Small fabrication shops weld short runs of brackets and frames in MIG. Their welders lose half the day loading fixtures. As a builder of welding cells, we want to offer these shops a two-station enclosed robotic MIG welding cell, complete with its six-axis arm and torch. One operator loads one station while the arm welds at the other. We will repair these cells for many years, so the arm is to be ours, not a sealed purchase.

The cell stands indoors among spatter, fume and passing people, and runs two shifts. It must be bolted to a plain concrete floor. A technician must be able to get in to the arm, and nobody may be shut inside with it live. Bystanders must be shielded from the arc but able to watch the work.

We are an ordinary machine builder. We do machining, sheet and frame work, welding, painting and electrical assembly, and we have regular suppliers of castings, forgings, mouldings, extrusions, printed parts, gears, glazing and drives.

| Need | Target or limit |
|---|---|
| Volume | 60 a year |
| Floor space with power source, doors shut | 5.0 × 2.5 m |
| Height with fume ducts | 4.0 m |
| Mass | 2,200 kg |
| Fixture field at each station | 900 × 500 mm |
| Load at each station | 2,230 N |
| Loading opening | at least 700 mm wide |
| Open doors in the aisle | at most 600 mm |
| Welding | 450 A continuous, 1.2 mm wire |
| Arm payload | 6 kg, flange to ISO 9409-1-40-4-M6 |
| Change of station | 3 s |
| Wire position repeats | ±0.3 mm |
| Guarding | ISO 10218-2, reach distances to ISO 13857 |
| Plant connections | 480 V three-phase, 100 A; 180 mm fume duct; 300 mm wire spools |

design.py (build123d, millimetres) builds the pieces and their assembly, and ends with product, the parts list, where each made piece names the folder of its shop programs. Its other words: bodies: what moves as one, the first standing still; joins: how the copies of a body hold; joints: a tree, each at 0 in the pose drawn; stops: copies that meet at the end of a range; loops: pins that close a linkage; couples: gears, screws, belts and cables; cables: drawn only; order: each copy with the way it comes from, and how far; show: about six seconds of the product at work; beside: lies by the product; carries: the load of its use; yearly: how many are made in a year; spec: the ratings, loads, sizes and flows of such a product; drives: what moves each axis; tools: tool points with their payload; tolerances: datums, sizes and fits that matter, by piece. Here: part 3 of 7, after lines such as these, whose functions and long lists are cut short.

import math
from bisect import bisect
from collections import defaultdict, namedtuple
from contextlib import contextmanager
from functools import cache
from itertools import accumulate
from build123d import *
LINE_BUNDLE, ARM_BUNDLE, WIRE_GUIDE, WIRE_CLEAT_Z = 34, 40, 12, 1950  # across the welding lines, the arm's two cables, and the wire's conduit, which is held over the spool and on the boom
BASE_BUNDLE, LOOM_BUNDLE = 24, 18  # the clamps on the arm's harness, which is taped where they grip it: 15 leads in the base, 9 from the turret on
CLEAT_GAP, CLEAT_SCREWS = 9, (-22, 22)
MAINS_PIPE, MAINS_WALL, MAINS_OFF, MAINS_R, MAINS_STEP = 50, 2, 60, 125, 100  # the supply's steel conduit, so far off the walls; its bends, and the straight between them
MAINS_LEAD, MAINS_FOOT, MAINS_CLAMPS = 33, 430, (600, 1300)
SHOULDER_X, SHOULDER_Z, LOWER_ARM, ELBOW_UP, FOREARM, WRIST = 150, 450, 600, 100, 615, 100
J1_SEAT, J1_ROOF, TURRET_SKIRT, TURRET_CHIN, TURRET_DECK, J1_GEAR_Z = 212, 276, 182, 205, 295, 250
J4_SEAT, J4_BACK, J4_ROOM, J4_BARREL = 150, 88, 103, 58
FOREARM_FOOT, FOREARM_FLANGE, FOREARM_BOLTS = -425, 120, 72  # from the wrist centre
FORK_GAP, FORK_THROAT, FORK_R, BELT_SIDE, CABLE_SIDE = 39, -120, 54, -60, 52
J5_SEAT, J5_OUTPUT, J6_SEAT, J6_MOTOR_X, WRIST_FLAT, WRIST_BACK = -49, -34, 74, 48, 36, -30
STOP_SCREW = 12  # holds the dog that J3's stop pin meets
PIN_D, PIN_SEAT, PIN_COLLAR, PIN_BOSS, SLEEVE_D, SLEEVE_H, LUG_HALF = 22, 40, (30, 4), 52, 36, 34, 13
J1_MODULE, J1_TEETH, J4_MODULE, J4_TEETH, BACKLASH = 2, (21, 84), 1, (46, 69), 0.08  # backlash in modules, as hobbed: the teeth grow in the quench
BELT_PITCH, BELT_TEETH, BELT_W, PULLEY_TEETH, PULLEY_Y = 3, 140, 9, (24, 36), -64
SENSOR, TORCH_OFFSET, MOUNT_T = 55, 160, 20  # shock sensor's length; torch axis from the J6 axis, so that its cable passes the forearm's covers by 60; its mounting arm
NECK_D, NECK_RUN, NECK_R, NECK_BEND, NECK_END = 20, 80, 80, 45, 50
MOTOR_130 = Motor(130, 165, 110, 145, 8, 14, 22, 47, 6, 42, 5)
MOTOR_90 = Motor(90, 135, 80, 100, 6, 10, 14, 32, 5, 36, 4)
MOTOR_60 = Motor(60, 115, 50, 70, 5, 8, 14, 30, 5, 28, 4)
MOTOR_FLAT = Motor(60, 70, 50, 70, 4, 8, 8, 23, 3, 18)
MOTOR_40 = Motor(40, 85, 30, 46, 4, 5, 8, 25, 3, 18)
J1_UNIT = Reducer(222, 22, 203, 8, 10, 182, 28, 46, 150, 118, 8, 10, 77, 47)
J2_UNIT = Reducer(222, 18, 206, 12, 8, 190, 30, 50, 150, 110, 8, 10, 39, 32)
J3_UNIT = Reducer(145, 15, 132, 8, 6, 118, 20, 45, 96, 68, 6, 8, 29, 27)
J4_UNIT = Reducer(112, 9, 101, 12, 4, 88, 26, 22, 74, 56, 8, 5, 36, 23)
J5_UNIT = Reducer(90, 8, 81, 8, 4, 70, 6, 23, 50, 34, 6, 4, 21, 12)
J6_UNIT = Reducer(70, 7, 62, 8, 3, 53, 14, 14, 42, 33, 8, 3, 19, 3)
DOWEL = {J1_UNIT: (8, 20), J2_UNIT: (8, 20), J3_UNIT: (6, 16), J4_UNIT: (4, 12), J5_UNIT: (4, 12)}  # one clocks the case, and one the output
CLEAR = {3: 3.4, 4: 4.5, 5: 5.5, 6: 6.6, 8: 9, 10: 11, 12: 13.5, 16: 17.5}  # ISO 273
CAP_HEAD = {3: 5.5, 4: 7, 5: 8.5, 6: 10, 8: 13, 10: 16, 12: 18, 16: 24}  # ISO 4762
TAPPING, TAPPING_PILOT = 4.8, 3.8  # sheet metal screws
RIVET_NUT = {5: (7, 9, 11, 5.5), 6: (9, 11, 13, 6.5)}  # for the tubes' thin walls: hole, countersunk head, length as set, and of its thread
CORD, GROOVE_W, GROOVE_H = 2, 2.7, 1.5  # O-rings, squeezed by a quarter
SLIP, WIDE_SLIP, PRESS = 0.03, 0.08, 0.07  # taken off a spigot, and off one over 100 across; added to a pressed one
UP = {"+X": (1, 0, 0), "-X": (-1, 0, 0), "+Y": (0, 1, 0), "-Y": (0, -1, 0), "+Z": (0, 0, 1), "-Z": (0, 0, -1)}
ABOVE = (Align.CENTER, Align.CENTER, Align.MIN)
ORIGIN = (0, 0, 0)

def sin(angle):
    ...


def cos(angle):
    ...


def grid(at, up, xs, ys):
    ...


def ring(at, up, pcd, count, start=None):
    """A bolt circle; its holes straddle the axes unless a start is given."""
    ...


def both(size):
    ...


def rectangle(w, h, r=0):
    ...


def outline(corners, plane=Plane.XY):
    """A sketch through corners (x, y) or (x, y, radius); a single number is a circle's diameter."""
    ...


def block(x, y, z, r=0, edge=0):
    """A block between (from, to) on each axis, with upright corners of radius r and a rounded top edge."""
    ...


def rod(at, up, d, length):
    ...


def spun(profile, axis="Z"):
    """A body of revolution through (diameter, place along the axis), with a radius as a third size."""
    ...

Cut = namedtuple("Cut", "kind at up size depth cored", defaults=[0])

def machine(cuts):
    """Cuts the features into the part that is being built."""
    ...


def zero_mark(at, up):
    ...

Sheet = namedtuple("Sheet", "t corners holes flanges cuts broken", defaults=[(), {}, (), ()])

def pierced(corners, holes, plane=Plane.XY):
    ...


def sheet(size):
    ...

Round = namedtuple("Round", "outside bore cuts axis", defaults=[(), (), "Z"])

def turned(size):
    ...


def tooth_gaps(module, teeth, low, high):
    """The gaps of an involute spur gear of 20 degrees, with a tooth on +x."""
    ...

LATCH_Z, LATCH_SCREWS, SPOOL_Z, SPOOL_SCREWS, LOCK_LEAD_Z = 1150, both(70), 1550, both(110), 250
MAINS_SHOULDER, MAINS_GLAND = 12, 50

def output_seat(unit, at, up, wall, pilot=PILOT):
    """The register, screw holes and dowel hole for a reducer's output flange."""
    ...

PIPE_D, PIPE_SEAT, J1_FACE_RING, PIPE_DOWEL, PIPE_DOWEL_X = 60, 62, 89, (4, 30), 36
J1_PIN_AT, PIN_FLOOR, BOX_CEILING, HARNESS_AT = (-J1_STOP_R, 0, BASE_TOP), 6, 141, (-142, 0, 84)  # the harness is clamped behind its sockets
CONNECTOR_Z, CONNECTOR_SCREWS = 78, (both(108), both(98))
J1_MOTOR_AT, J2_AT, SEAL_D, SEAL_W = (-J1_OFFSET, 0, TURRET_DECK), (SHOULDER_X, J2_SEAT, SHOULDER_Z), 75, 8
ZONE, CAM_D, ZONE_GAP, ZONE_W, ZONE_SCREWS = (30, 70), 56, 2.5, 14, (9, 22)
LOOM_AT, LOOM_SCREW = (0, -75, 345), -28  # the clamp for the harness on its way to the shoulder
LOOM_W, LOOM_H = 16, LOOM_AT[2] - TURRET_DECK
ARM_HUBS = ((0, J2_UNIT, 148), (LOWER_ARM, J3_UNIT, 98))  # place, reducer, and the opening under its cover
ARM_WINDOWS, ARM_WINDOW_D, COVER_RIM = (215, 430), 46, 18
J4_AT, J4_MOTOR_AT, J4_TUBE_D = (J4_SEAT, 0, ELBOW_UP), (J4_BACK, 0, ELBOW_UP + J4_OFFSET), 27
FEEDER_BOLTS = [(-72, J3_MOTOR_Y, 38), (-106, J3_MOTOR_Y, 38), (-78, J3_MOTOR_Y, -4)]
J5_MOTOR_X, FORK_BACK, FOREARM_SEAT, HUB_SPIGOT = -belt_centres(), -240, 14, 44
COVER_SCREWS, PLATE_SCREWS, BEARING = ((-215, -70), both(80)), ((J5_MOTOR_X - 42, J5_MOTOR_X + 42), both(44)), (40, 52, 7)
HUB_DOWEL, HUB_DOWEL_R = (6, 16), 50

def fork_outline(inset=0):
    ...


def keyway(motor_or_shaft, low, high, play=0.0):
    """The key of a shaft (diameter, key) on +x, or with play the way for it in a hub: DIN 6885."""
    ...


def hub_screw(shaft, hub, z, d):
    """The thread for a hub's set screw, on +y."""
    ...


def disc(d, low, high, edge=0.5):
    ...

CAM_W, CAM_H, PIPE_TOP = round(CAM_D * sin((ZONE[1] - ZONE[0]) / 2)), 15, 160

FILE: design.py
J1_PIPE = Round([(79, -6), (80, -5.5), (80, 0), (PIPE_SEAT + 0.09, 0), (PIPE_SEAT + 0.09, 14), (PIPE_D - 0.05, 17), (PIPE_D - 0.05, 136), (CAM_D, 143), (CAM_D, PIPE_TOP - 0.5), (CAM_D - 1, PIPE_TOP)],
                [(53, -6), (50, -4.5), (50, PIPE_TOP - 1), (52, PIPE_TOP)],
                [Cut("pocket", [(0, y, PIPE_TOP) for y in both(CAM_W + 30)], "+Z", (84, 30, 8.5), CAM_H), Cut("pocket", [(25, 0, PIPE_TOP)], "+Z", (30, 40, 8.5), CAM_H),
                 Cut("drill", [(PIPE_DOWEL_X, 0, -6)], "-Z", PIPE_DOWEL[0] + 0.2, 6)])


@cache
def make_j1_pipe():
    return turned(J1_PIPE)


J4_SEAL, J4_FACE_RING = (26, 37, 7), 41
J4_TUBE = Round([(J4_TUBE_D - 1, 0), (J4_TUBE_D + PRESS, 1), (J4_TUBE_D + PRESS, 14), (J4_SEAL[0] - 0.05, 15), (J4_SEAL[0] - 0.05, 96), (J4_SEAL[0] - 2, 100)], [(23, 0), (22, 0.5), (22, 99.8), (22.4, 100)])


@cache
def make_j4_tube():
    return turned(J4_TUBE)


DOG_D, DOG_H = 24, 26
STOP_DOG = Round(disc(DOG_D, 0, DOG_H), [(CLEAR[STOP_SCREW], 0), (CLEAR[STOP_SCREW], DOG_H)])


@cache
def make_stop_dog():
    return turned(STOP_DOG)


PIN_TOP, PULLER = PIN_COLLAR[1] + SLEEVE_H, (8, 12)  # a thread in its top draws it out after a crash
STOP_PIN = Round([(PIN_D - 1.5, 1 - PIN_SEAT), (PIN_D + PRESS, 4 - PIN_SEAT), (PIN_D + PRESS, 0), *disc(PIN_COLLAR[0], 0, PIN_COLLAR[1]), (PIN_D, PIN_COLLAR[1]), (PIN_D, PIN_TOP - 1), (PIN_D - 2, PIN_TOP)],
                 cuts=[Cut("tap", [(0, 0, PIN_TOP)], "+Z", *PULLER)])


@cache
def make_stop_pin():
    return turned(STOP_PIN)


GEAR_T, GEAR_SPIGOT, GEAR_PCD = 16, 72, 86
J1_GEAR_BLANK = Round(disc(J1_MODULE * (J1_TEETH[1] + 2), 0, GEAR_T), [(GEAR_SPIGOT + 1, 0), (GEAR_SPIGOT, 0.5), (GEAR_SPIGOT, GEAR_T - 0.5), (GEAR_SPIGOT + 1, GEAR_T)], [Cut("drill", ring((0, 0, GEAR_T), "+Z", GEAR_PCD, 6), "+Z", CLEAR[5], GEAR_T)])
J4_INPUT_D, J4_INPUT_PCD, J4_INPUT_Z, J4_BORE = 42, 35.5, -32, 29
J4_GEAR_BLANK = Round(disc(J4_MODULE * (J4_TEETH[1] + 2), -10, 2, 0.3), [(J4_BORE, -10), (J4_BORE, 0), (J4_INPUT_D, 0), (J4_INPUT_D, 1.5), (J4_INPUT_D + 1, 2)], [Cut("drill", ring((0, 0, -10), "-Z", J4_INPUT_PCD, 6), "-Z", CLEAR[3], 10)])
J1_PINION_Z, J4_PINION_Z, J1_HUB, J4_HUB = (10, 28, 46), (5, 19, 30), 36, 28  # along the motor's shaft: hub, teeth, end


def pinion_blank(motor, hub, tip, places, screw):
    low, mid, high = places
    bore = [(motor.shaft + 1, low), (motor.shaft, low + 0.5), (motor.shaft, high - 0.5), (motor.shaft + 1, high)]
    return Round([(hub - 1, low), (hub, low + 0.5), (hub, mid), (tip, mid), (tip, high - 0.3), (tip - 0.6, high)], bore, [hub_screw(motor.shaft, hub, (low + mid) / 2, screw)])


J1_PINION_BLANK = pinion_blank(MOTOR_130, J1_HUB, J1_MODULE * (J1_TEETH[0] + 2), J1_PINION_Z, 5)
J4_PINION_BLANK = pinion_blank(MOTOR_60, J4_HUB, J4_MODULE * (J4_TEETH[0] + 2), J4_PINION_Z, 4)


def gear(blank, module, teeth, low, high, motor=None):
    with BuildPart() as part:
        add(turned(blank))
        add(tooth_gaps(module, teeth, low, high), mode=Mode.SUBTRACT)
        if motor:
            add(keyway((motor.shaft, motor.key), 0, motor.reach, 0.02), mode=Mode.SUBTRACT)
    return part.part


@cache
def make_j1_gear():
    return gear(J1_GEAR_BLANK, J1_MODULE, J1_TEETH[1], 0, GEAR_T)


@cache
def make_j1_pinion():
    return gear(J1_PINION_BLANK, J1_MODULE, J1_TEETH[0], *J1_PINION_Z[1:], MOTOR_130)


@cache
def make_j4_gear():
    return gear(J4_GEAR_BLANK, J4_MODULE, J4_TEETH[1], -10, 2)


@cache
def make_j4_pinion():
    return gear(J4_PINION_BLANK, J4_MODULE, J4_TEETH[0], *J4_PINION_Z[1:], MOTOR_60)


HUB_T, HUB_SEAT, STUB_D, STUB_FLOOR = FOREARM + FOREARM_FOOT - J4_SEAT - J4_UNIT.out, 11, 44, -27
FOREARM_HUB = Round([*disc(FOREARM_FLANGE, -2, HUB_T, 1), (HUB_SPIGOT - SLIP, HUB_T), (HUB_SPIGOT - SLIP, HUB_T + 3.5), (HUB_SPIGOT - 1, HUB_T + 4)], [(J4_UNIT.face + 1, -2), (J4_UNIT.face, -1.5), (J4_UNIT.face, 0),
    (J4_FACE_RING + 2 * GROOVE_W, 0), (J4_FACE_RING + 2 * GROOVE_W, GROOVE_H), (J4_SEAL[1] + 1, GROOVE_H), (J4_SEAL[1], 2), (J4_SEAL[1], 2 + J4_SEAL[2]), (30, 2 + J4_SEAL[2]), (30, HUB_T + 3), (32, HUB_T + 4)], [
    Cut("ream", ring((0, 0, HUB_T), "+Z", J4_UNIT.out_pcd, 1, 0), "+Z", DOWEL[J4_UNIT][0], HUB_T), zero_mark((0, -FOREARM_FLANGE / 2, 3), "-Y"),
    Cut("slot", [(0, HUB_DOWEL_R, HUB_T)], "+Z", (HUB_DOWEL[0] + SLIP, HUB_DOWEL[0] + 2), HUB_DOWEL[1] / 2 + 1),
    Cut("sink", ring((0, 0, HUB_T), "+Z", J4_UNIT.out_pcd, J4_UNIT.out_count), "+Z", 9.5, HUB_T - HUB_SEAT), Cut("drill", ring((0, 0, HUB_SEAT), "+Z", J4_UNIT.out_pcd, J4_UNIT.out_count), "+Z", CLEAR[5], HUB_SEAT), Cut("thread", grid((0, 0, HUB_T), "+Z", both(FOREARM_BOLTS), both(FOREARM_BOLTS)), "+Z", 8, HUB_T + 2)])


@cache
def make_forearm_hub():
    return turned(FOREARM_HUB)


WRIST_STUB = Round([(STUB_D - 1, -12), (STUB_D + PRESS, -11), (STUB_D + PRESS, 0), (46, 0), (46, 6), (BEARING[0] + 0.01, 6), (BEARING[0] + 0.01, 13), (BEARING[0] - 1, 14)], [(32, -12), (30, -11), (30, 13), (32, 14)])


@cache
def make_wrist_stub():
    return turned(WRIST_STUB)


WRIST_D, WRIST_NOSE, CAP_SCREWS = 90, 72, both(72)
WRIST_CUTS = [
    *[Cut("face", [(10, y, 0)], up, (84, 56), (WRIST_D / 2 - WRIST_FLAT)) for y, up in ((WRIST_FLAT, "+Y"), (-WRIST_FLAT, "-Y"))],
    Cut("pocket", [(WRIST_BACK, 0, 0)], "-X", (46, 50, 8.5), J6_MOTOR_X - WRIST_BACK),
    Cut("tap", [(WRIST_BACK, 0, z) for z in CAP_SCREWS], "-X", 4, 8),
    Cut("seat", [(0, WRIST_FLAT, 0)], "+Y", STUB_D, WRIST_FLAT - STUB_FLOOR),
    *output_seat(J5_UNIT, (0, -WRIST_FLAT, 0), "-Y", STUB_FLOOR - J5_OUTPUT, WRIST_FLAT + J5_OUTPUT),
    Cut("tap", ring((J6_SEAT, 0, 0), "+X", J6_UNIT.pcd, J6_UNIT.count), "+X", J6_UNIT.screw, 8),
    Cut("thread", ring((J6_SEAT - 15, 0, 0), "+X", MOTOR_40.pcd, 4), "+X", MOTOR_40.screw, J6_SEAT - 15 - J6_MOTOR_X),
    zero_mark((FORK_R + 3, WRIST_NOSE / 2, 0), "+Y"), zero_mark((J6_SEAT - 4, 0, -WRIST_NOSE / 2), "-Z")]
WRIST_HOUSING = Round([(WRIST_D - 2, WRIST_BACK), (WRIST_D, WRIST_BACK + 1), (WRIST_D, 28), (WRIST_NOSE - 0.5, 48), (WRIST_NOSE - 0.5, J6_SEAT - 0.5), (WRIST_NOSE - 1.5, J6_SEAT)], [(25, WRIST_BACK), (25, J6_MOTOR_X - 2), (MOTOR_40.spigot, J6_MOTOR_X - 2), (MOTOR_40.spigot, J6_SEAT - 15), (J6_UNIT.body, J6_SEAT - 15), (J6_UNIT.body, J6_SEAT - 0.5), (J6_UNIT.body + 1, J6_SEAT)], WRIST_CUTS, "X")


@cache
def make_wrist_housing():
    return turned(WRIST_HOUSING)


# ISO 9409-1-40-4-M6
FLANGE_T, FLANGE_PCD, FLANGE_PILOT, FLANGE_SPIGOT, FLANGE_SEAT = WRIST - J6_SEAT - J6_UNIT.out, 40, 25, 20, 8
TOOL_FLANGE = Round([(FLANGE_SPIGOT - 1, -2), (FLANGE_SPIGOT - SLIP, -1.5), (FLANGE_SPIGOT - SLIP, 0), *disc(50, 0, FLANGE_T)], [(14, -2), (14, FLANGE_T - 6), (FLANGE_PILOT, FLANGE_T - 6), (FLANGE_PILOT, FLANGE_T - 0.5), (FLANGE_PILOT + 1, FLANGE_T)], [Cut("sink", ring((0, 0, FLANGE_T), "+Z", J6_UNIT.out_pcd, 8), "+Z", 6, FLANGE_T - FLANGE_SEAT), Cut("drill", ring((0, 0, FLANGE_SEAT), "+Z", J6_UNIT.out_pcd, 8), "+Z", CLEAR[3], FLANGE_SEAT), Cut("thread", ring((0, 0, FLANGE_T), "+Z", FLANGE_PCD, 4), "+Z", 6, FLANGE_T), Cut("ream", [(FLANGE_PCD / 2, 0, FLANGE_T)], "+Z", 6, FLANGE_T), zero_mark((-25, 0, 4), "-X")])


@cache
def make_tool_flange():
    return turned(TOOL_FLANGE)


def hub_cover(opening, *holes):
    return Sheet(3, opening + 2 * COVER_RIM, [(x, y, CLEAR[5]) for x, y, z in ring(ORIGIN, "+Z", opening + COVER_RIM, 4)] + list(holes))


SHOULDER_COVER = hub_cover(ARM_HUBS[0][2], (0, 0, ARM_WINDOW_D))  # the harness enters on the J2 axis, so the joint only twists it


@cache
def make_shoulder_cover():
    return sheet(SHOULDER_COVER)


ELBOW_COVER = hub_cover(ARM_HUBS[1][2])


@cache
def make_elbow_cover():
    return sheet(ELBOW_COVER)


SOCKETS, POWER_SCREWS, BATTERY_AT, BATTERY_SCREWS = [(0, -23), (-31, 20)], (both(83), both(32)), (22, 22), both(52)  # power, and signals
CONNECTOR_PLATE = Sheet(4, rectangle(128, 116, 6), [(x, y, CLEAR[5]) for x in CONNECTOR_SCREWS[0] for y in CONNECTOR_SCREWS[1]] + [(*SOCKETS[0], 60, 35, 3), (*SOCKETS[1], 32.5), (*BATTERY_AT, 8)],
                        cuts=[Cut("thread", grid((*BATTERY_AT, 4), "+Z", BATTERY_SCREWS, [0]) + grid((*SOCKETS[0], 4), "+Z", *POWER_SCREWS), "+Z", 4, 4)])


@cache
def make_connector_plate():
    return sheet(CONNECTOR_PLATE)


MOTOR_PLATE = Sheet(3, rectangle(100, 64, 6), [(0, 0, MOTOR_FLAT.spigot + 0.2)] + [(x, y, CLEAR[4]) for x, y, z in ring(ORIGIN, "+Z", MOTOR_FLAT.pcd, 4)] + [(x - J5_MOTOR_X, y, 9, 4.5, 2.25) for x in PLATE_SCREWS[0] for y in PLATE_SCREWS[1]])


@cache
def make_motor_plate():
    return sheet(MOTOR_PLATE)


FEEDER_AT, FEEDER_SIZE, FEEDER_SCREWS = (-195, 165), (200, 160, 96), (both(150), both(110))  # its middle (x, z) from J3
FEEDER_CLEAT = (-385, 195)  # on the plate's tail, it takes the pull of the welding lines
ELBOW_LOOM_AT = (-145, 45)  # on the plate's inner face, a clamp takes the pull of the harness's loop off the motors' plugs
# The feeder is at the electrode's voltage: it stands on an insulating plate, and its screws pass through insulating bushes
INSULATOR_T, INSULATOR_RIM, INSULATOR_HOLE, BUSH_HOLE, BUSH_L, BUSH_COLLAR, FEEDER_WASHER_T = 3, 5, 80, 12, 10, (22, 4), 1.6
FEEDER_PLATE = Sheet(8, [(-58, -20, 10), (-58, 56, 10), (-100, 95, 20), (-100, 240, 12), (-290, 240, 40), (-418, 212, 12), (-418, 178, 12), (-290, 90, 12), (-96, -20, 10)],
                     [(x, z, CLEAR[8]) for x, y, z in FEEDER_BOLTS] + [(FEEDER_AT[0] + x, FEEDER_AT[1] + z, BUSH_HOLE) for x in FEEDER_SCREWS[0] for z in FEEDER_SCREWS[1]] + [(*FEEDER_AT, 84)],
                     cuts=[Cut("thread", [(FEEDER_CLEAT[0] + x, FEEDER_CLEAT[1], 8) for x in CLEAT_SCREWS] + [(ELBOW_LOOM_AT[0] + LOOM_SCREW, ELBOW_LOOM_AT[1], 8)], "+Z", 5, 8)])


@cache
def make_feeder_plate():
    return sheet(FEEDER_PLATE)


FEEDER_INSULATOR = Sheet(INSULATOR_T, rectangle(FEEDER_SIZE[0] + 2 * INSULATOR_RIM, FEEDER_SIZE[1] + 2 * INSULATOR_RIM, 20), cuts=[
    Cut("drill", grid((0, 0, INSULATOR_T), "+Z", *FEEDER_SCREWS), "+Z", BUSH_HOLE, INSULATOR_T), Cut("pocket", [(0, 0, INSULATOR_T)], "+Z", INSULATOR_HOLE, INSULATOR_T)])


@cache
def make_feeder_insulator():
    return sheet(FEEDER_INSULATOR)


COVER_WALL, COVER_SEAT = 2.5, 5


def cover(corners, inner, height, edge, screws):
    """A shell that stands on z = 0, with a sunk boss for each M4 screw."""
    with BuildPart() as part:
        extrude(outline(corners), height, dir=(0, 0, 1))
        fillet(part.edges().group_by(Axis.Z)[-1], edge)
        with BuildPart(mode=Mode.SUBTRACT) as room:
            extrude(outline(inner), height - COVER_WALL, dir=(0, 0, 1))
            fillet(room.edges().group_by(Axis.Z)[-1], edge - COVER_WALL)
            with Locations(*screws):
                Cylinder(7, height, align=ABOVE, mode=Mode.SUBTRACT)
        machine([Cut("sink", [(x, y, height) for x, y in screws], "+Z", 8.5, height - COVER_SEAT), Cut("drill", [(x, y, COVER_SEAT) for x, y in screws], "+Z", CLEAR[4], COVER_SEAT)])
    return part.part


def fork_cover(height):
    return cover(fork_outline(2.5), fork_outline(2.5 + COVER_WALL), height, 9, [(x, y) for x in COVER_SCREWS[0] for y in COVER_SCREWS[1]])

@cache
def make_belt_cover():
    return fork_cover(28)


@cache
def make_cable_cover():
    return fork_cover(17)


@cache
def make_wrist_cap():
    return cover(rectangle(71, 86, 30), rectangle(71 - 2 * COVER_WALL, 86 - 2 * COVER_WALL, 30 - COVER_WALL), 36, 12, [(0, y) for y in CAP_SCREWS])


# ================================================================ torch
SENSOR_PCD, SENSOR_SPIGOT, TORCH_SEAT, TORCH_BODY_D, NECK_BORE, GAS_BORE, NECK_Z = 36, 20, 32, 22, 8, 6, 48
KEY_DEPTH = 3  # two set screws reach so far into the housing, and key it in the mount
MOUNT_DOWEL, MOUNT_DOWEL_AT = (4, 12), (22, 7)  # clocks the mount on the shock sensor
HOUSING_BACK, BODY_BACK, NUT_H, JACKET_D = -62, -58, 20, 25  # housing, nut and jacket cover the live parts from end to end
DIFFUSER_L, TIP_L, COLLAR_H, NOZZLE_THREAD, DIFFUSER_THREAD, TIP_THREAD = 32, 24, 4, (20, 14), (14, 12), (8, 10)  # the wear parts; each thread's size and length
TORCH_MOUNT = Sheet(MOUNT_T, [(-28, -28, 27), (TORCH_OFFSET + 28, -28, 27), (TORCH_OFFSET + 28, 28, 27), (-28, 28, 27)], cuts=[Cut("seat", [ORIGIN], "-Z", SENSOR_SPIGOT, MOUNT_T), Cut("seat", [(TORCH_OFFSET, 0, 0)], "-Z", TORCH_SEAT, MOUNT_T), Cut("drill", ring(ORIGIN, "-Z", SENSOR_PCD, 4, 0), "-Z", CLEAR[5], MOUNT_T), Cut("pin hole", [(*MOUNT_DOWEL_AT, 0)], "-Z", MOUNT_DOWEL[0], MOUNT_DOWEL[1] / 2 + 1), *[Cut("thread", [(TORCH_OFFSET, y, MOUNT_T / 2)], up, 6, 28 - TORCH_SEAT / 2 + 1) for y, up in ((28, "+Y"), (-28, "-Y"))]])


@cache
def make_torch_mount():
    return sheet(TORCH_MOUNT)


NECK_TAP = DIFFUSER_THREAD[1] + 2
NECK_TIP = Location(((NECK_R * (cos(NECK_BEND) - 1) - NECK_END * sin(NECK_BEND)), 0, NECK_Z + NECK_RUN + NECK_R * sin(NECK_BEND) + NECK_END * cos(NECK_BEND)), (0, -NECK_BEND, 0))


def swan_neck(outer, inner, start):
    with BuildPart() as part:
        with BuildLine(Plane.XZ) as centre:
            Line((0, start), (0, NECK_Z + NECK_RUN))
            bend = CenterArc((-NECK_R, NECK_Z + NECK_RUN), NECK_R, 0, NECK_BEND)
            PolarLine(bend @ 1, NECK_END, 90 + NECK_BEND)
        with BuildSketch(Plane.XY.offset(start)):
            Circle(outer / 2)
            Circle(inner / 2, mode=Mode.SUBTRACT)
        sweep(path=centre.line)
    return part.part


@cache
def make_torch_housing():
    body = spun([(TORCH_BODY_D, HOUSING_BACK), (TORCH_SEAT - 2, HOUSING_BACK), (TORCH_SEAT - 0.05, HOUSING_BACK + 1), (TORCH_SEAT - 0.05, MOUNT_T), (42, MOUNT_T), (42, NECK_Z), (TORCH_BODY_D, NECK_Z)])
    return joined(body, cuts=[Cut("sink", [(0, y, MOUNT_T / 2)], up, 6.2, KEY_DEPTH) for y, up in zip(both(TORCH_SEAT), ("-Y", "+Y"))])


@cache
def make_torch_body():
    return washer(TORCH_BODY_D, NECK_BORE, BODY_BACK, NECK_Z)


@cache
def make_neck_nut():  # frees the neck, which is keyed to the body
    grips = [rod(at, "+Z", 6, NUT_H) for at in ring((0, 0, NECK_Z), "+Z", 43, 8)]
    return joined(spun([(NECK_D, NECK_Z), (40, NECK_Z), (40, NECK_Z + NUT_H, 3), (NECK_D, NECK_Z + NUT_H)]), less=grips)


@cache
def make_torch_neck():
    return joined(swan_neck(NECK_D, NECK_BORE, NECK_Z), less=[NECK_TIP * rod(ORIGIN, "-Z", DIFFUSER_THREAD[0], NECK_TAP)])


@cache
def make_neck_jacket():
    return swan_neck(JACKET_D, NECK_D, NECK_Z + NUT_H)


@cache
def make_gas_diffuser():
    (d, length), seat, shoulder = DIFFUSER_THREAD, DIFFUSER_L - TIP_THREAD[1], COLLAR_H + NOZZLE_THREAD[1]
    body = spun([(GAS_BORE, -length), (d - 1, -length), (d, 0.5 - length), (d, 0), (NOZZLE_THREAD[0], 0), (NOZZLE_THREAD[0], shoulder - 2), (d, shoulder - 1), (d, DIFFUSER_L),
                 (TIP_THREAD[0], DIFFUSER_L), (TIP_THREAD[0], seat), (GAS_BORE, seat)])
    return joined(body, cuts=[Cut("drill", [(UP[up][0] * d / 2, UP[up][1] * d / 2, seat - 2.2)], up, 3, d) for up in ("+X", "+Y")])


@cache
def make_nozzle_insulator():
    d, top = NOZZLE_THREAD[0], COLLAR_H + NOZZLE_THREAD[1] - 2
    return spun([(d + 0.6, 0), (30, 0), (30, COLLAR_H), (JACKET_D, COLLAR_H), (JACKET_D, top), (d, top), (d, COLLAR_H), (d + 0.6, COLLAR_H)])


@cache
def make_gas_nozzle():
    end = DIFFUSER_L + TIP_L
    return spun([(JACKET_D, COLLAR_H), (30, COLLAR_H), (30, DIFFUSER_L), (20, end), (16, end), (JACKET_D, DIFFUSER_L)])


@cache
def make_contact_tip():
    d, length = TIP_THREAD
    return spun([(1.3, -length), (d - 1, -length), (d, 0.5 - length), (d, 0), (10, 0), (10, TIP_L - 10), (6, TIP_L - 2), (1.3, TIP_L - 2)])


# ================================================================ standard parts
def shank(d, length):
    return [(0, -length), (d - 1.2, -length), (d, 0.6 - length), (d, 0)]


def socketed(profile, key, top, deep):
    with BuildPart() as part:
        add(spun(profile))
        with BuildSketch(Plane.XY.offset(top)):
            RegularPolygon(key / 2, 6, major_radius=False)
        extrude(amount=-deep, mode=Mode.SUBTRACT)
    return part.part


KEY = {3: 2.5, 4: 3, 5: 4, 6: 5, 8: 6, 10: 8, 12: 10, 16: 14}


@cache
def make_cap_screw(d, length):  # ISO 4762
    return socketed([*shank(d, length), (CAP_HEAD[d], 0), (CAP_HEAD[d], 0.9 * d), (CAP_HEAD[d] - 0.2 * d, d), (0, d)], KEY[d], d, 0.55 * d)


@cache
def make_button_screw(d, length):  # ISO 7380
    head = {4: 7.6, 5: 9.5, 6: 10.5}[d]
    return socketed([*shank(d, length), (head, 0), (head, 0.08 * d), (0.9 * head, 0.24 * d), (0.8 * d, 0.55 * d), (0, 0.55 * d)], KEY[d - 1], 0.55 * d, 0.3 * d)


@cache
def make_flanged_screw(d, length):  # ISO 7380-2
    return socketed([*shank(d, length), (2.36 * d, 0), (2.36 * d, 0.2 * d), (1.7 * d, 0.2 * d), (0.8 * d, 0.55 * d), (0, 0.55 * d)], KEY[d - 1], 0.55 * d, 0.3 * d)


@cache
def make_countersunk_screw(d, length):  # ISO 10642
    return socketed([*shank(d, length)[:-1], (d, -0.62 * d), (2.24 * d, 0), (0, 0)], KEY[d - 1], 0, 0.4 * d)


@cache
def make_set_screw(d, length):  # ISO 4026
    return socketed([*shank(d, length), (0, 0)], d / 2, 0, 0.4 * length)


@cache
def make_tapping_screw(length):  # ISO 7049
    return socketed([(0, -length), (1, -length), (TAPPING, 3.8 - length), (TAPPING, 0), (9.1, 0), (9.1, 2.3), (6.1, 4), (0, 4)], 3, 4, 2)


def hexagon(across, low, high, bore=0):
    with BuildPart() as part:
        with BuildSketch(Plane.XY.offset(low)):
            RegularPolygon(across / 2, 6, major_radius=False)
            if bore:
                Circle(bore / 2, mode=Mode.SUBTRACT)
        extrude(amount=high - low)
    return part.part


def joined(*solids, less=(), cuts=()):
    """The outside of a bought part: its solids, less its hollows and holes."""
    with BuildPart() as part:
        for solid in solids:
            add(solid)
        for solid in less:
            add(solid, mode=Mode.SUBTRACT)
        machine(cuts)
    return part.part


def washer(outer, inner, low, high):
    return spun([(inner, low), (outer, low), (outer, high), (inner, high)])


def tapped(at, up, d, depth):
    """Threads in a bought part."""
    return Cut("thread", at, up, d, depth)


@cache
def make_nut():  # ISO 4032 M6
    return hexagon(10, 0, 5.2, 6)


def rivet_nut(d):
    hole, head, length, threaded = RIVET_NUT[d]
    return spun([(d + 0.6, 0), (head, 0), (hole, (hole - head) / 2), (hole, -length), (d, -length), (d, threaded - length), (d + 0.6, threaded - length)])


@cache
def make_rivet_nut_m5():
    return rivet_nut(5)


@cache
def make_rivet_nut_m6():
    return rivet_nut(6)


@cache
def make_o_ring(bore, cord=CORD):
    return Solid.make_torus((bore + cord) / 2, cord / 2)


@cache
def make_dowel(d, length):  # ISO 2338
    return spun([(0, 0), *disc(d, 0, length, d / 10), (0, length)])


@cache
def make_foot_washer():  # ISO 7089 M16
    return washer(30, 17, 0, 3)


@cache
def make_feeder_washer():  # ISO 7089 M8
    return washer(16, 8.4, 0, FEEDER_WASHER_T)


FOLLOWER_WASHER_T = 1.6


@cache
def make_follower_washer():  # ISO 7089 M6; it keeps the nut off the plain shank of the KR 16 stud
    return washer(12, 6.4, 0, FOLLOWER_WASHER_T)


@cache
def make_insulating_bush():
    (collar, high), d = BUSH_COLLAR, BUSH_HOLE - 0.5
    return spun([(CLEAR[8], -BUSH_L), (d - 1, -BUSH_L), (d, 0.5 - BUSH_L), (d, 0), (collar, 0), (collar, high), (CLEAR[8], high)])


@cache
def make_lock_nut():  # M20x1.5
    return hexagon(24, 0, 3, 20)


@cache
def make_cable_gland():  # M20x1.5
    return joined(spun([(13.2, -7), (20, -7), (20, 0), (20.5, 5.8), (20.5, 9), (23.5, 9), (23.5, 24, 4), (13.2, 24)]), hexagon(24, 0, 5.8, 13.2), hexagon(24, 9, 19, 13.2))


@cache
def make_mains_gland():  # M50x1.5
    bore = MAINS_LEAD + 0.2
    return joined(spun([(bore, -10), (MAINS_GLAND, -10), (MAINS_GLAND, 0), (50.5, 8), (50.5, 14), (54, 14), (54, 38, 7), (bore, 38)]), hexagon(55, 0, 8, bore), hexagon(55, 14, 30, bore))


MAINS_GRIP, GLAND_THREAD, FITTING_BOSS = 30, 10, 35
CONNECTOR_THREADS, COUPLER_THREADS = ([tapped([(-FITTING_BOSS, 0, z)], "-X", 6, FITTING_BOSS - MAINS_PIPE / 2 + 0.5)] for z in (MAINS_SHOULDER + MAINS_GRIP / 2, -MAINS_GRIP / 2))


def conduit_fitting(profile, nut, cuts):
    """A set screw in its boss holds the conduit, and bonds it to earth."""
    return joined(spun(profile), hexagon(58, *nut, 52), rod(cuts[0].at[0], "+X", 14, FITTING_BOSS - MAINS_PIPE / 2 - 1), cuts=cuts)


@cache
def make_conduit_connector():
    end, bore = MAINS_SHOULDER + MAINS_GRIP, MAINS_PIPE + 0.3
    return conduit_fitting([(40, -GLAND_THREAD), (MAINS_GLAND, -GLAND_THREAD), (MAINS_GLAND, 0), (56, 0), (56, end), (bore, end), (bore, MAINS_SHOULDER), (40, MAINS_SHOULDER)], (0, 10), CONNECTOR_THREADS)


@cache
def make_conduit_coupler():  # takes the gland that grips the lead
    end, bore = 4 + GLAND_THREAD, MAINS_PIPE + 0.3
    return conduit_fitting([(bore, -MAINS_GRIP), (56, -MAINS_GRIP), (56, end), (MAINS_GLAND, end), (MAINS_GLAND, 4), (40, 4), (40, 0), (bore, 0)], (4, end), COUPLER_THREADS)


HANGER_THREADS = [tapped([ORIGIN], "-Z", 6, 15)]


def hanger(bore, high):
    """A two-part clamp along y, on a tapped stem that stands on z = 0; its halves are drawn as one."""
    return joined(rod((0, -10, high), "+Y", bore + 7, 20), block(both(bore + 24), both(20), (high - 3, high + 3), 3), rod(ORIGIN, "+Z", 18, high - bore / 2), less=[rod((0, -10, high), "+Y", bore, 20)], cuts=HANGER_THREADS)


@cache
def make_conduit_clamp():
    return hanger(MAINS_PIPE, MAINS_OFF)


def cleat(bore):
    """A cushioned clamp along y, on a foot for two screws; its halves are drawn as one."""
    high = CLEAT_GAP + bore / 2
    return joined(block(both(22), both(60), (0, 3), 4), block(both(22), both(20), (0, high)), rod((0, -10, high), "+Y", bore + 8, 20), less=[rod((0, -10, high), "+Y", bore, 20)],
                  cuts=[Cut("drill", [(0, y, 3) for y in CLEAT_SCREWS], "+Z", CLEAR[5], 3)])


@cache
def make_line_cleat():
    return cleat(LINE_BUNDLE)


@cache
def make_wire_cleat():
    return cleat(WIRE_GUIDE + 0.4)


@cache
def make_pedestal_cleat():
    return cleat(ARM_BUNDLE)


@cache
def make_earth_stud():  # its collar stays bare for the terminal
    return spun([(0, 0), (16, 0), (16, 3), (6, 3), (6, 13.4), (4.8, 14), (0, 14)])


@cache
def make_lock_washer():  # DIN 6798 A 6.4, pressed flat
    return washer(11, 6.4, 0, 0.7)


@cache
def make_ring_terminal():
    return joined(washer(12, 6.4, 0, 1), block((4, 14), both(5.6), (0, 1)), rod((13, 0, 2.8), "+X", 6.7, 13.5))


@cache
def make_frame_terminal():
    return joined(washer(13, 6.4, 0, 1), block((4, 14), both(9), (0, 1)), rod((13, 0, 4), "+X", 9, 20))


@cache
def make_grease_plug():
    return socketed([*shank(6, 6), (10, 0), (10, 3), (0, 3)], 3, 3, 2.5)


@cache
def make_flange_dowel():  # ISO 2338 6x16
    return make_dowel(6, 16)


@cache
def make_grease_nipple():  # DIN 71412 A M6
    return joined(spun([*shank(6, 5.5), (5, 3), (4.5, 6), (6.5, 8, 1), (3, 10.5), (0, 10.5)]), hexagon(7, 0, 3))


@cache
def make_stop_sleeve():
    return spun([(PIN_D - 0.2, 0), (SLEEVE_D, 0), (SLEEVE_D, SLEEVE_H, 2), (PIN_D - 0.2, SLEEVE_H)])


def shaft_seal(shaft, seat, width):
    return spun([(shaft - 0.1, 1), (shaft + 5, 0), (seat + 0.3, 0), (seat + 0.3, width), (shaft + 3, width), (shaft - 0.1, 3)])


@cache
def make_j1_seal():  # DIN 3760 A 60x75x8
    return shaft_seal(PIPE_D, SEAL_D, SEAL_W)


@cache
def make_j4_seal():  # DIN 3760 A 26x37x7
    return shaft_seal(*J4_SEAL)


@cache
def make_wrist_bearing_inner_ring():  # 6808
    return washer(44, BEARING[0], 0, BEARING[2])


@cache
def make_wrist_bearing_outer_ring():
    return spun([(48, 0), (BEARING[1], 0), (BEARING[1], BEARING[2]), (48, BEARING[2]), (48, 6), (44.06, 6), (44.06, 1), (48, 1)])


# ================================================================ servo motors and reducers
def spigot(d):
    return d - (SLIP if d <= 100 else WIDE_SLIP)


def corner_threads(motor):
    return [tapped(ring(ORIGIN, "+Z", motor.pcd, 4), "+Z", motor.screw, motor.flange)]


def octagon(motor, low, high, inset=0):
    half, waist = motor.side / 2 - inset, (motor.pcd - CAP_HEAD[motor.screw]) / 2 - 1 - inset
    near = waist * math.sqrt(2) - half
    corners = [(half, -near), (half, near), (near, half), (-near, half), (-half, near), (-half, -near), (-near, -half), (near, -half)]
    return Solid.extrude(outline(corners, Plane.XY.offset(low)).face(), (0, 0, high - low))


def motor_case(motor):
    """Flange face on z = 0, shaft up; stator, then brake, below it, and the power socket on +x; the wrist's motors have low sockets toward their cables."""
    side, back, brake = motor.side, -motor.length, -0.68 * motor.length
    socket = [block((side / 2 - 4, side / 2 + 0.16 * side), both(0.3 * side), (brake + 4, brake + 4 + 0.3 * side), 3)]
    socket = {MOTOR_FLAT: [block((-side / 2 - 2.5, 4 - side / 2), (-1, 13), (-62, -50), 1)], MOTOR_40: [block(both(20), (side / 2 - 4, side / 2 + 2.5), (-54, -42), 1)]}.get(motor, socket)
    holes = corner_threads(motor) if motor is MOTOR_FLAT else [Cut("drill", ring(ORIGIN, "+Z", motor.pcd, 4), "+Z", CLEAR[motor.screw], motor.flange)]
    return joined(block(both(side), both(side), (-motor.flange, 0), 0.08 * side), rod(ORIGIN, "+Z", spigot(motor.spigot), motor.pilot), octagon(motor, brake, -motor.flange, 0.5),
                  octagon(motor, brake - 1, brake, 1.5), octagon(motor, back, brake - 1, 0.5), *socket,
                  less=[rod((0, 0, motor.pilot), "-Z", motor.shaft + 0.06, motor.length + motor.pilot), rod((0, 0, -motor.flange - 4), "-Z", 0.55 * side + 1, -brake - motor.flange - 8)], cuts=holes)


def motor_rotor(motor):
    return joined(spun([(0, 1 - motor.length), (motor.shaft, 1 - motor.length), (motor.shaft, motor.reach - 0.5), (motor.shaft - 1, motor.reach), (0, motor.reach)]),
                  rod((0, 0, -motor.flange - 5), "-Z", 0.55 * motor.side, 0.68 * motor.length - motor.flange - 10), keyway((motor.shaft, motor.key), 0.3 * motor.reach, motor.reach - 2))


def motor_coder(motor):
    """The absolute pulse coder's cap, with its socket on +x; the flat motor's is low and on -x, and the smallest motor's has none."""
    wide, back = min(0.78 * motor.side, 86), -motor.length
    socket = [block((wide / 2 - 4, wide / 2 + 8), both(22), (back - motor.coder + 5, back - 5), 2)]
    socket = {MOTOR_FLAT: [block((-wide / 2 - 2.5, 4 - wide / 2), (0, 12), (back - 13, back - 4), 1)], MOTOR_40: []}.get(motor, socket)
    return joined(block(both(wide), both(wide), (-back, motor.coder - back), 0.32 * wide, 0.2 * motor.coder).mirror(Plane.XY), *socket)


def dowel_slot(unit, pcd, z, up):
    """Lies along the radius, so that the dowel only clocks what the spigot centres."""
    if unit not in DOWEL:
        return []
    d, length = DOWEL[unit]
    return [Cut("slot", [(pcd / 2, 0, z)], up, (d + 1, d + SLIP), length / 2 + 1)]


def case_holes(unit):
    marks = {J2_UNIT: (unit.body, unit.out - 10), J3_UNIT: (unit.body, unit.out - 10), J4_UNIT: (unit.flange, unit.thick / 2)}
    return [Cut("drill", ring((0, 0, unit.thick), "+Z", unit.pcd, unit.count), "+Z", CLEAR[unit.screw], unit.thick),
            *dowel_slot(unit, unit.pcd, *((unit.thick, "+Z") if unit is J5_UNIT else (0, "-Z"))), *([zero_mark((-marks[unit][0] / 2, 0, marks[unit][1]), "-X")] if unit in marks else [])]


def output_threads(unit):
    return [tapped(ring((0, 0, unit.out), "+Z", unit.out_pcd, unit.out_count), "+Z", unit.out_screw, 2 * unit.out_screw + 2)]


def reducer_case(unit):
    """Its flange seats on z = 0, and the output looks up."""
    body, top = spigot(unit.body), unit.out - (6 if unit.out > 40 else 4)
    return joined(spun([(unit.bore, -unit.depth), (body - 2, -unit.depth), (body, 1 - unit.depth), (body, 0), (unit.flange, 0), (unit.flange, unit.thick), (body, unit.thick),
                        (body, top - 1), (body - 2, top), (spigot(unit.face) + 0.08, top), (spigot(unit.face) + 0.08, 3 - unit.depth), (unit.bore, 3 - unit.depth)]), cuts=case_holes(unit))


def reducer_output(unit):
    low, face = 3.1 - unit.depth, spigot(unit.face)
    register = [rod((0, 0, unit.out), "-Z", FLANGE_SPIGOT, 3)] * (unit is J6_UNIT)
    return joined(spun([(0, low), (face, low), (face, unit.out - 0.5), (face - 1, unit.out), (0, unit.out)]), less=[rod((0, 0, low), "+Z", unit.bore, unit.bore_top - low), *register], cuts=output_threads(unit) + dowel_slot(unit, unit.out_pcd, unit.out, "+Z"))


# The input gears on the motors' shafts, from the motor's flange: hub diameter, its ends, set screw, and the gear's end.
INPUTS = {MOTOR_130: (38.9, 6, 50, 5, 95), MOTOR_90: (28.9, 5, 36, 4, 95), MOTOR_40: (18.9, 4, 27, 3, 28)}


def input_threads(motor):
    hub, low, high, screw, end = INPUTS[motor]
    return [hub_screw(motor.shaft, hub, low + 6, screw)]


def input_gear(motor):
    hub, low, high, screw, end = INPUTS[motor]
    return joined(spun([(motor.shaft, low), (hub, low), (hub, high), (hub - 8, high), (hub - 8, end - 14), (hub, end - 14), (hub, end), (0, end), (0, motor.reach + 1), (motor.shaft, motor.reach + 1)] if end > high + 20 else
                       [(motor.shaft, low), (hub, low), (hub, end), (0, end), (0, motor.reach + 1), (motor.shaft, motor.reach + 1)]),
                  less=[keyway((motor.shaft, motor.key), 0, motor.reach, 0.02)], cuts=input_threads(motor))


J1_INPUT_Z = J1_SEAT - J1_GEAR_Z
J1_INPUT_THREADS = [tapped(ring((0, 0, J1_INPUT_Z), "-Z", GEAR_PCD, 6), "-Z", 5, 9.5)]
J4_INPUT_THREADS = [tapped(ring((0, 0, J4_INPUT_Z), "-Z", J4_INPUT_PCD, 6), "-Z", 3, 5.5)]
J5_SHAFT = (10, 3)


@cache
def make_j1_reducer_input():
    return joined(washer(J1_UNIT.bore - 0.08, PIPE_D + 2, J1_INPUT_Z, 20), washer(100, PIPE_D + 2, J1_INPUT_Z, J1_INPUT_Z + 9.5), washer(GEAR_SPIGOT - SLIP, PIPE_D + 2, J1_INPUT_Z - 8, J1_INPUT_Z), cuts=J1_INPUT_THREADS)


@cache
def make_j4_reducer_input():
    return joined(washer(J4_UNIT.bore - 0.08, J4_BORE, J4_INPUT_Z, J4_UNIT.out - 2), washer(J4_INPUT_D - SLIP, J4_BORE, J4_INPUT_Z, J4_INPUT_Z + 5.5), cuts=J4_INPUT_THREADS)


@cache
def make_j5_reducer_input():
    return joined(rod((0, 0, -J5_UNIT.depth), "+Z", J5_UNIT.bore - 0.08, 17), rod(ORIGIN, "-Z", J5_SHAFT[0], 26), keyway(J5_SHAFT, -24, -9))


@cache
def make_j1_motor():
    return motor_case(MOTOR_130)


@cache
def make_j1_rotor():
    return motor_rotor(MOTOR_130)


@cache
def make_j1_pulse_coder():
    return motor_coder(MOTOR_130)


@cache
def make_j1_reducer_case():
    return reducer_case(J1_UNIT)


@cache
def make_j1_reducer_output():
    return reducer_output(J1_UNIT)


@cache
def make_j2_motor():
    return motor_case(MOTOR_130)


@cache
def make_j2_rotor():
    return motor_rotor(MOTOR_130)


@cache
def make_j2_pulse_coder():
    return motor_coder(MOTOR_130)


@cache
def make_j2_reducer_case():
    return reducer_case(J2_UNIT)


@cache
def make_j2_reducer_output():
    return reducer_output(J2_UNIT)


@cache
def make_j2_input_gear():
    return input_gear(MOTOR_130)


@cache
def make_j3_motor():
    return motor_case(MOTOR_90)


@cache
def make_j3_rotor():
    return motor_rotor(MOTOR_90)


@cache
def make_j3_pulse_coder():
    return motor_coder(MOTOR_90)


@cache
def make_j3_reducer_case():
    return reducer_case(J3_UNIT)


@cache
def make_j3_reducer_output():
    return reducer_output(J3_UNIT)


@cache
def make_j3_input_gear():
    return input_gear(MOTOR_90)


@cache
def make_j4_motor():
    return motor_case(MOTOR_60)


@cache
def make_j4_rotor():
    return motor_rotor(MOTOR_60)


@cache
def make_j4_pulse_coder():
    return motor_coder(MOTOR_60)


@cache
def make_j4_reducer_case():
    return reducer_case(J4_UNIT)


@cache
def make_j4_reducer_output():
    return reducer_output(J4_UNIT)


@cache
def make_j5_motor():
    return motor_case(MOTOR_FLAT)


@cache
def make_j5_rotor():
    return motor_rotor(MOTOR_FLAT)


@cache
def make_j5_pulse_coder():
    return motor_coder(MOTOR_FLAT)


@cache
def make_j5_reducer_case():
    return reducer_case(J5_UNIT)


@cache
def make_j5_reducer_output():
    return reducer_output(J5_UNIT)


@cache
def make_j6_motor():
    return motor_case(MOTOR_40)


@cache
def make_j6_rotor():
    return motor_rotor(MOTOR_40)


@cache
def make_j6_pulse_coder():
    return motor_coder(MOTOR_40)


@cache
def make_j6_reducer_case():
    return reducer_case(J6_UNIT)


@cache
def make_j6_reducer_output():
    return reducer_output(J6_UNIT)


@cache
def make_j6_input_gear():
    return input_gear(MOTOR_40)


# ================================================================ toothed belt, HTD 3M
PULLEY_W, PULLEY_FLANGE, PULLEY_L, BELT_LAND, BELT_BACK, TOOTH_R = 10.4, 1.2, 19, 0.38, 0.8, 0.85
PULLEY_R = [n * BELT_PITCH / 2 / math.pi for n in PULLEY_TEETH]
BELT_LEAN = math.asin((PULLEY_R[1] - PULLEY_R[0]) / -J5_MOTOR_X)
BELT_RUN, BELT_WRAP = -J5_MOTOR_X * math.cos(BELT_LEAN), PULLEY_R[1] * (math.pi + 2 * BELT_LEAN)
# Where a tooth lies on each pulley, counted round the loop from the large pulley's lower tangent.
TOOTH_PHASE = (math.pi / 2 + BELT_LEAN + -(BELT_WRAP + BELT_RUN) % BELT_PITCH / PULLEY_R[0], -math.pi / 2 - BELT_LEAN)


def belt_tooth(s, sunk):
    """The place at s along the pitch line, so far inside it."""
    small, large = PULLEY_R
    upper, lower = math.pi / 2 + BELT_LEAN, -math.pi / 2 - BELT_LEAN
    on = lambda x, r, a, on_by=0: (x + (r - sunk) * math.cos(a) - on_by * math.sin(a), (r - sunk) * math.sin(a) + on_by * math.cos(a))
    small_wrap = small * (math.pi - 2 * BELT_LEAN)
    if s < BELT_WRAP:
        return on(0, large, lower + s / large)
    if s < BELT_WRAP + BELT_RUN:
        return on(0, large, upper, s - BELT_WRAP)
    if s < BELT_WRAP + BELT_RUN + small_wrap:
        return on(J5_MOTOR_X, small, upper + (s - BELT_WRAP - BELT_RUN) / small)
    return on(J5_MOTOR_X, small, lower, s - BELT_WRAP - BELT_RUN - small_wrap)


@cache
def make_j5_belt():
    ends = (0, BELT_WRAP / 2, BELT_WRAP, BELT_WRAP + BELT_RUN, (BELT_WRAP + BELT_PITCH * BELT_TEETH) / 2, BELT_PITCH * BELT_TEETH - BELT_RUN)
    with BuildPart() as part:
        with BuildSketch():
            for sunk, mode in ((-BELT_BACK, Mode.ADD), (BELT_LAND, Mode.SUBTRACT)):
                p = [belt_tooth(s, sunk) for s in ends]
                with BuildLine():
                    ThreePointArc(*p[:3])
                    Line(p[2], p[3])
                    ThreePointArc(*p[3:])
                    Line(p[5], p[0])
                make_face(mode=mode)
            with Locations(*[belt_tooth(k * BELT_PITCH, BELT_LAND + 0.25) for k in range(BELT_TEETH)]):
                Circle(TOOTH_R)
        extrude(amount=BELT_W / 2, both=True)
    return part.part


def pulley_threads(shaft):
    return [hub_screw(shaft[0], shaft[0] + 8, PULLEY_L - 3, 3)]


def pulley(k, shaft):
    r = PULLEY_R[k] - BELT_LAND
    grooves = [rod(((r - 0.25) * math.cos(a), (r - 0.25) * math.sin(a), PULLEY_FLANGE), "+Z", 2 * TOOTH_R + 0.15, PULLEY_W) for a in (TOOTH_PHASE[k] + 2 * math.pi * n / PULLEY_TEETH[k] for n in range(PULLEY_TEETH[k]))]
    top = PULLEY_FLANGE + PULLEY_W
    return joined(spun([(shaft[0], 0), (2 * r + 4, 0), (2 * r + 4, PULLEY_FLANGE), (2 * r, PULLEY_FLANGE), (2 * r, top), (2 * r + 4, top), (2 * r + 4, top + PULLEY_FLANGE),
                        (shaft[0] + 8, top + PULLEY_FLANGE), (shaft[0] + 8, PULLEY_L), (shaft[0], PULLEY_L)]), less=[grooves, keyway(shaft, 0, PULLEY_L, 0.02)], cuts=pulley_threads(shaft))


@cache
def make_motor_pulley():
    return pulley(0, (MOTOR_FLAT.shaft, MOTOR_FLAT.key))


@cache
def make_reducer_pulley():
    return pulley(1, J5_SHAFT)


# ================================================================ bought parts of the arm and the welding set
@cache
def make_base_socket():
    return joined(spun([(0, -22), (32, -22), (32, 0), (40, 0), (40, 4), (36, 4), (36, 46), (22, 58), (0, 58)]))


POWER_HOOD = 92


@cache
def make_power_socket():  # heavy-duty connector of size 10 B, with its hood locked on
    return joined(block(both(93), both(43), (0, 4), 4), block(both(56), both(31), (-22, 0), 2), block(both(73), both(43), (4, 72), 6, 4), rod(ORIGIN, "+Z", 38, POWER_HOOD),
                  cuts=[Cut("drill", grid((0, 0, 4), "+Z", *POWER_SCREWS), "+Z", CLEAR[4], 4)])


@cache
def make_socket_nut():
    return washer(40, 32, 0, 5)


@cache
def make_harness_clamp():
    return hanger(BASE_BUNDLE, BOX_CEILING - HARNESS_AT[2])


@cache
def make_harness_sleeve():
    return spun([(40, 0), (ARM_WINDOW_D + 0.4, 0), (ARM_WINDOW_D + 0.4, 9), (ARM_WINDOW_D - 1, 10), (40, 10)])


@cache
def make_harness_grommet():
    return grommet(3, ARM_WINDOW_D, 36)


@cache
def make_core_plug():
    return spun([(0, 0), (ARM_WINDOW_D + 0.4, 0), (ARM_WINDOW_D + 0.4, 9), (ARM_WINDOW_D - 1, 10), (40, 10), (40, 2), (0, 2)])


@cache
def make_loom_clamp():
    mouth = (0, -LOOM_W / 2, LOOM_H)
    return joined(block((LOOM_SCREW - 7, 3), both(LOOM_W), (0, 3), 2), block((-3, 3), both(LOOM_W), (0, LOOM_H)), rod(mouth, "+Y", LOOM_BUNDLE + 7, LOOM_W), less=[rod(mouth, "+Y", LOOM_BUNDLE, LOOM_W)],
                  cuts=[Cut("drill", [(LOOM_SCREW, 0, 3)], "+Z", CLEAR[5], 3)])


@cache
def make_zone_switch():  # it senses sideways, at y = 0
    return joined(block(both(ZONE_W), (-7, 27), (0, 12), 2), cuts=[Cut("drill", [(0, y, 12) for y in ZONE_SCREWS], "+Z", CLEAR[3], 12)])


@cache
def make_battery_box():
    return joined(block(both(40), both(36), (0, 62), 4, 3), block(both(62), both(16), (0, 4), 4), cuts=[Cut("drill", [(x, 0, 4) for x in BATTERY_SCREWS], "+Z", CLEAR[4], 4)])


FEEDER_THREADS, FEEDER_OUTLET = [tapped(grid(ORIGIN, "-Z", *FEEDER_SCREWS), "-Z", 8, 16)], (58, 60)


@cache
def make_wire_feeder():
    w, h, deep = FEEDER_SIZE
    return joined(block(both(w), both(h), (0, deep - 6), 16, 5), block((-70, 70), (-40, 62), (deep - 7, deep), 10, 3), rod((-w / 2 - 14, *FEEDER_OUTLET), "+X", 26, w + 44),
                  spun([(0, 0), (78, 0), (78, -95, 6), (50, -95), (50, -112, 4), (0, -112)]), cuts=FEEDER_THREADS)


SENSOR_THREADS = [tapped(ring((0, 0, SENSOR), "+Z", SENSOR_PCD, 4, 0), "+Z", 5, 13)]


@cache
def make_shock_sensor():
    body = spun([(0, -4), (FLANGE_PILOT - 1, -4), (FLANGE_PILOT - SLIP, -3.5), (FLANGE_PILOT - SLIP, 0), (66, 0), (66, 34), (60, 36), (60, 42), (54, 44), (54, SENSOR),
                 (SENSOR_SPIGOT - SLIP, SENSOR), (SENSOR_SPIGOT - SLIP, SENSOR + 4.5), (SENSOR_SPIGOT - 1, SENSOR + 5), (0, SENSOR + 5)])
    return joined(body, cuts=[Cut("sink", ring((0, 0, SENSOR), "+Z", FLANGE_PCD, 4), "+Z", 11, SENSOR - 10), Cut("drill", ring((0, 0, 10), "+Z", FLANGE_PCD, 4), "+Z", CLEAR[6], 10),
                              Cut("pocket", [(FLANGE_PCD / 2, 0, 0)], "-Z", (7, 6.03, 3), 9), *SENSOR_THREADS,
                              Cut("slot", [(*MOUNT_DOWEL_AT, SENSOR)], "+Z", (MOUNT_DOWEL[0] + 1, MOUNT_DOWEL[0] + SLIP), MOUNT_DOWEL[1] / 2 + 1)])


SPINDLE_D, SPOOL_W = 50, 103  # EN ISO 544 spool S 300


@cache
def make_spool_spindle():
    return joined(block(both(44), both(134), (0, 6), 8), spun([(0, 0), (SPINDLE_D, 0), (SPINDLE_D, 20), (80, 20), (80, 26), (SPINDLE_D, 26), (SPINDLE_D, 26 + SPOOL_W + 16), (0, 26 + SPOOL_W + 16)]),
                  cuts=[Cut("drill", [(0, y, 6) for y in SPOOL_SCREWS], "+Z", CLEAR[6], 6)])


@cache
def make_wire_spool():
    return spun([(51, 0), (300, 0), (300, 5), (270, 5), (270, SPOOL_W - 5), (300, SPOOL_W - 5), (300, SPOOL_W), (51, SPOOL_W)])


@cache
def make_spool_nut():
    return washer(76, SPINDLE_D, 0, 14)


SOURCE_W, SOURCE_L, SOURCE_H = 505, 835, 665


@cache
def make_power_source():
    """Lies with its front toward -y; the wrapper stands proud of the front panel."""
    with BuildPart() as part:
        extrude(outline([(-SOURCE_W / 2, 0), (SOURCE_W / 2, 0), (SOURCE_W / 2, SOURCE_H, 10), (-SOURCE_W / 2, SOURCE_H, 10)], Plane.XZ), SOURCE_L, dir=(0, 1, 0))
        add(block(both(SOURCE_W - 12), (0, 20), (6, SOURCE_H - 6)), mode=Mode.SUBTRACT)
        add([rod((x, y, SOURCE_H), "+Z", 12, 3) for x in (-190, 0, 190) for y in (70, SOURCE_L - 70)])
        add([block((x - 3, x + 3), (120, 420), (z, z + 9)) for x in both(SOURCE_W) for z in range(120, 400, 28)], mode=Mode.SUBTRACT)
        # screws along the wrapper's sides, the lifting bail, and the slot at the back of the roof
        add([rod((x, y, z), up, 12, 3) for x, up in zip(both(SOURCE_W), ("-X", "+X")) for y in (40, SOURCE_L / 2 + 30, SOURCE_L - 40) for z in (60, 460, SOURCE_H - 45)])
        extrude(pierced([(-70, -5), (70, -5), (45, 62, 30), (-45, 62, 30)], [(0, 28, 64, 34, 16)], Plane.XZ.offset(-580).shift_origin((0, 580, SOURCE_H))), 12, dir=(0, 1, 0))
        add(block((-220, -130), (SOURCE_L - 45, SOURCE_L - 25), (SOURCE_H - 6, SOURCE_H), 4), mode=Mode.SUBTRACT)
    return part.part


@cache
def make_power_source_front():
    plates = [block((110, 228), (4, 8), (470, 630), 1), block((-10, 90), (5, 8), (545, 625), 1), block((-225, 90), (5, 8), (440, 510), 1), block((160, 172), (-8, 8), (535, 575), 2)]
    studs = [rod((x, 8, 110), "-Y", 30, 30) for x in both(260)] + [rod((x, 8, z), "-Y", 10, 3) for x, z in ((100, 480), (170, 425), (-235, 480))]
    return joined(block(both(SOURCE_W - 12), (8, 20), (6, SOURCE_H - 6)), *plates, *studs, less=[[block(both(420), (8, 14), (z, z + 10)) for z in range(190, 400, 24)]])
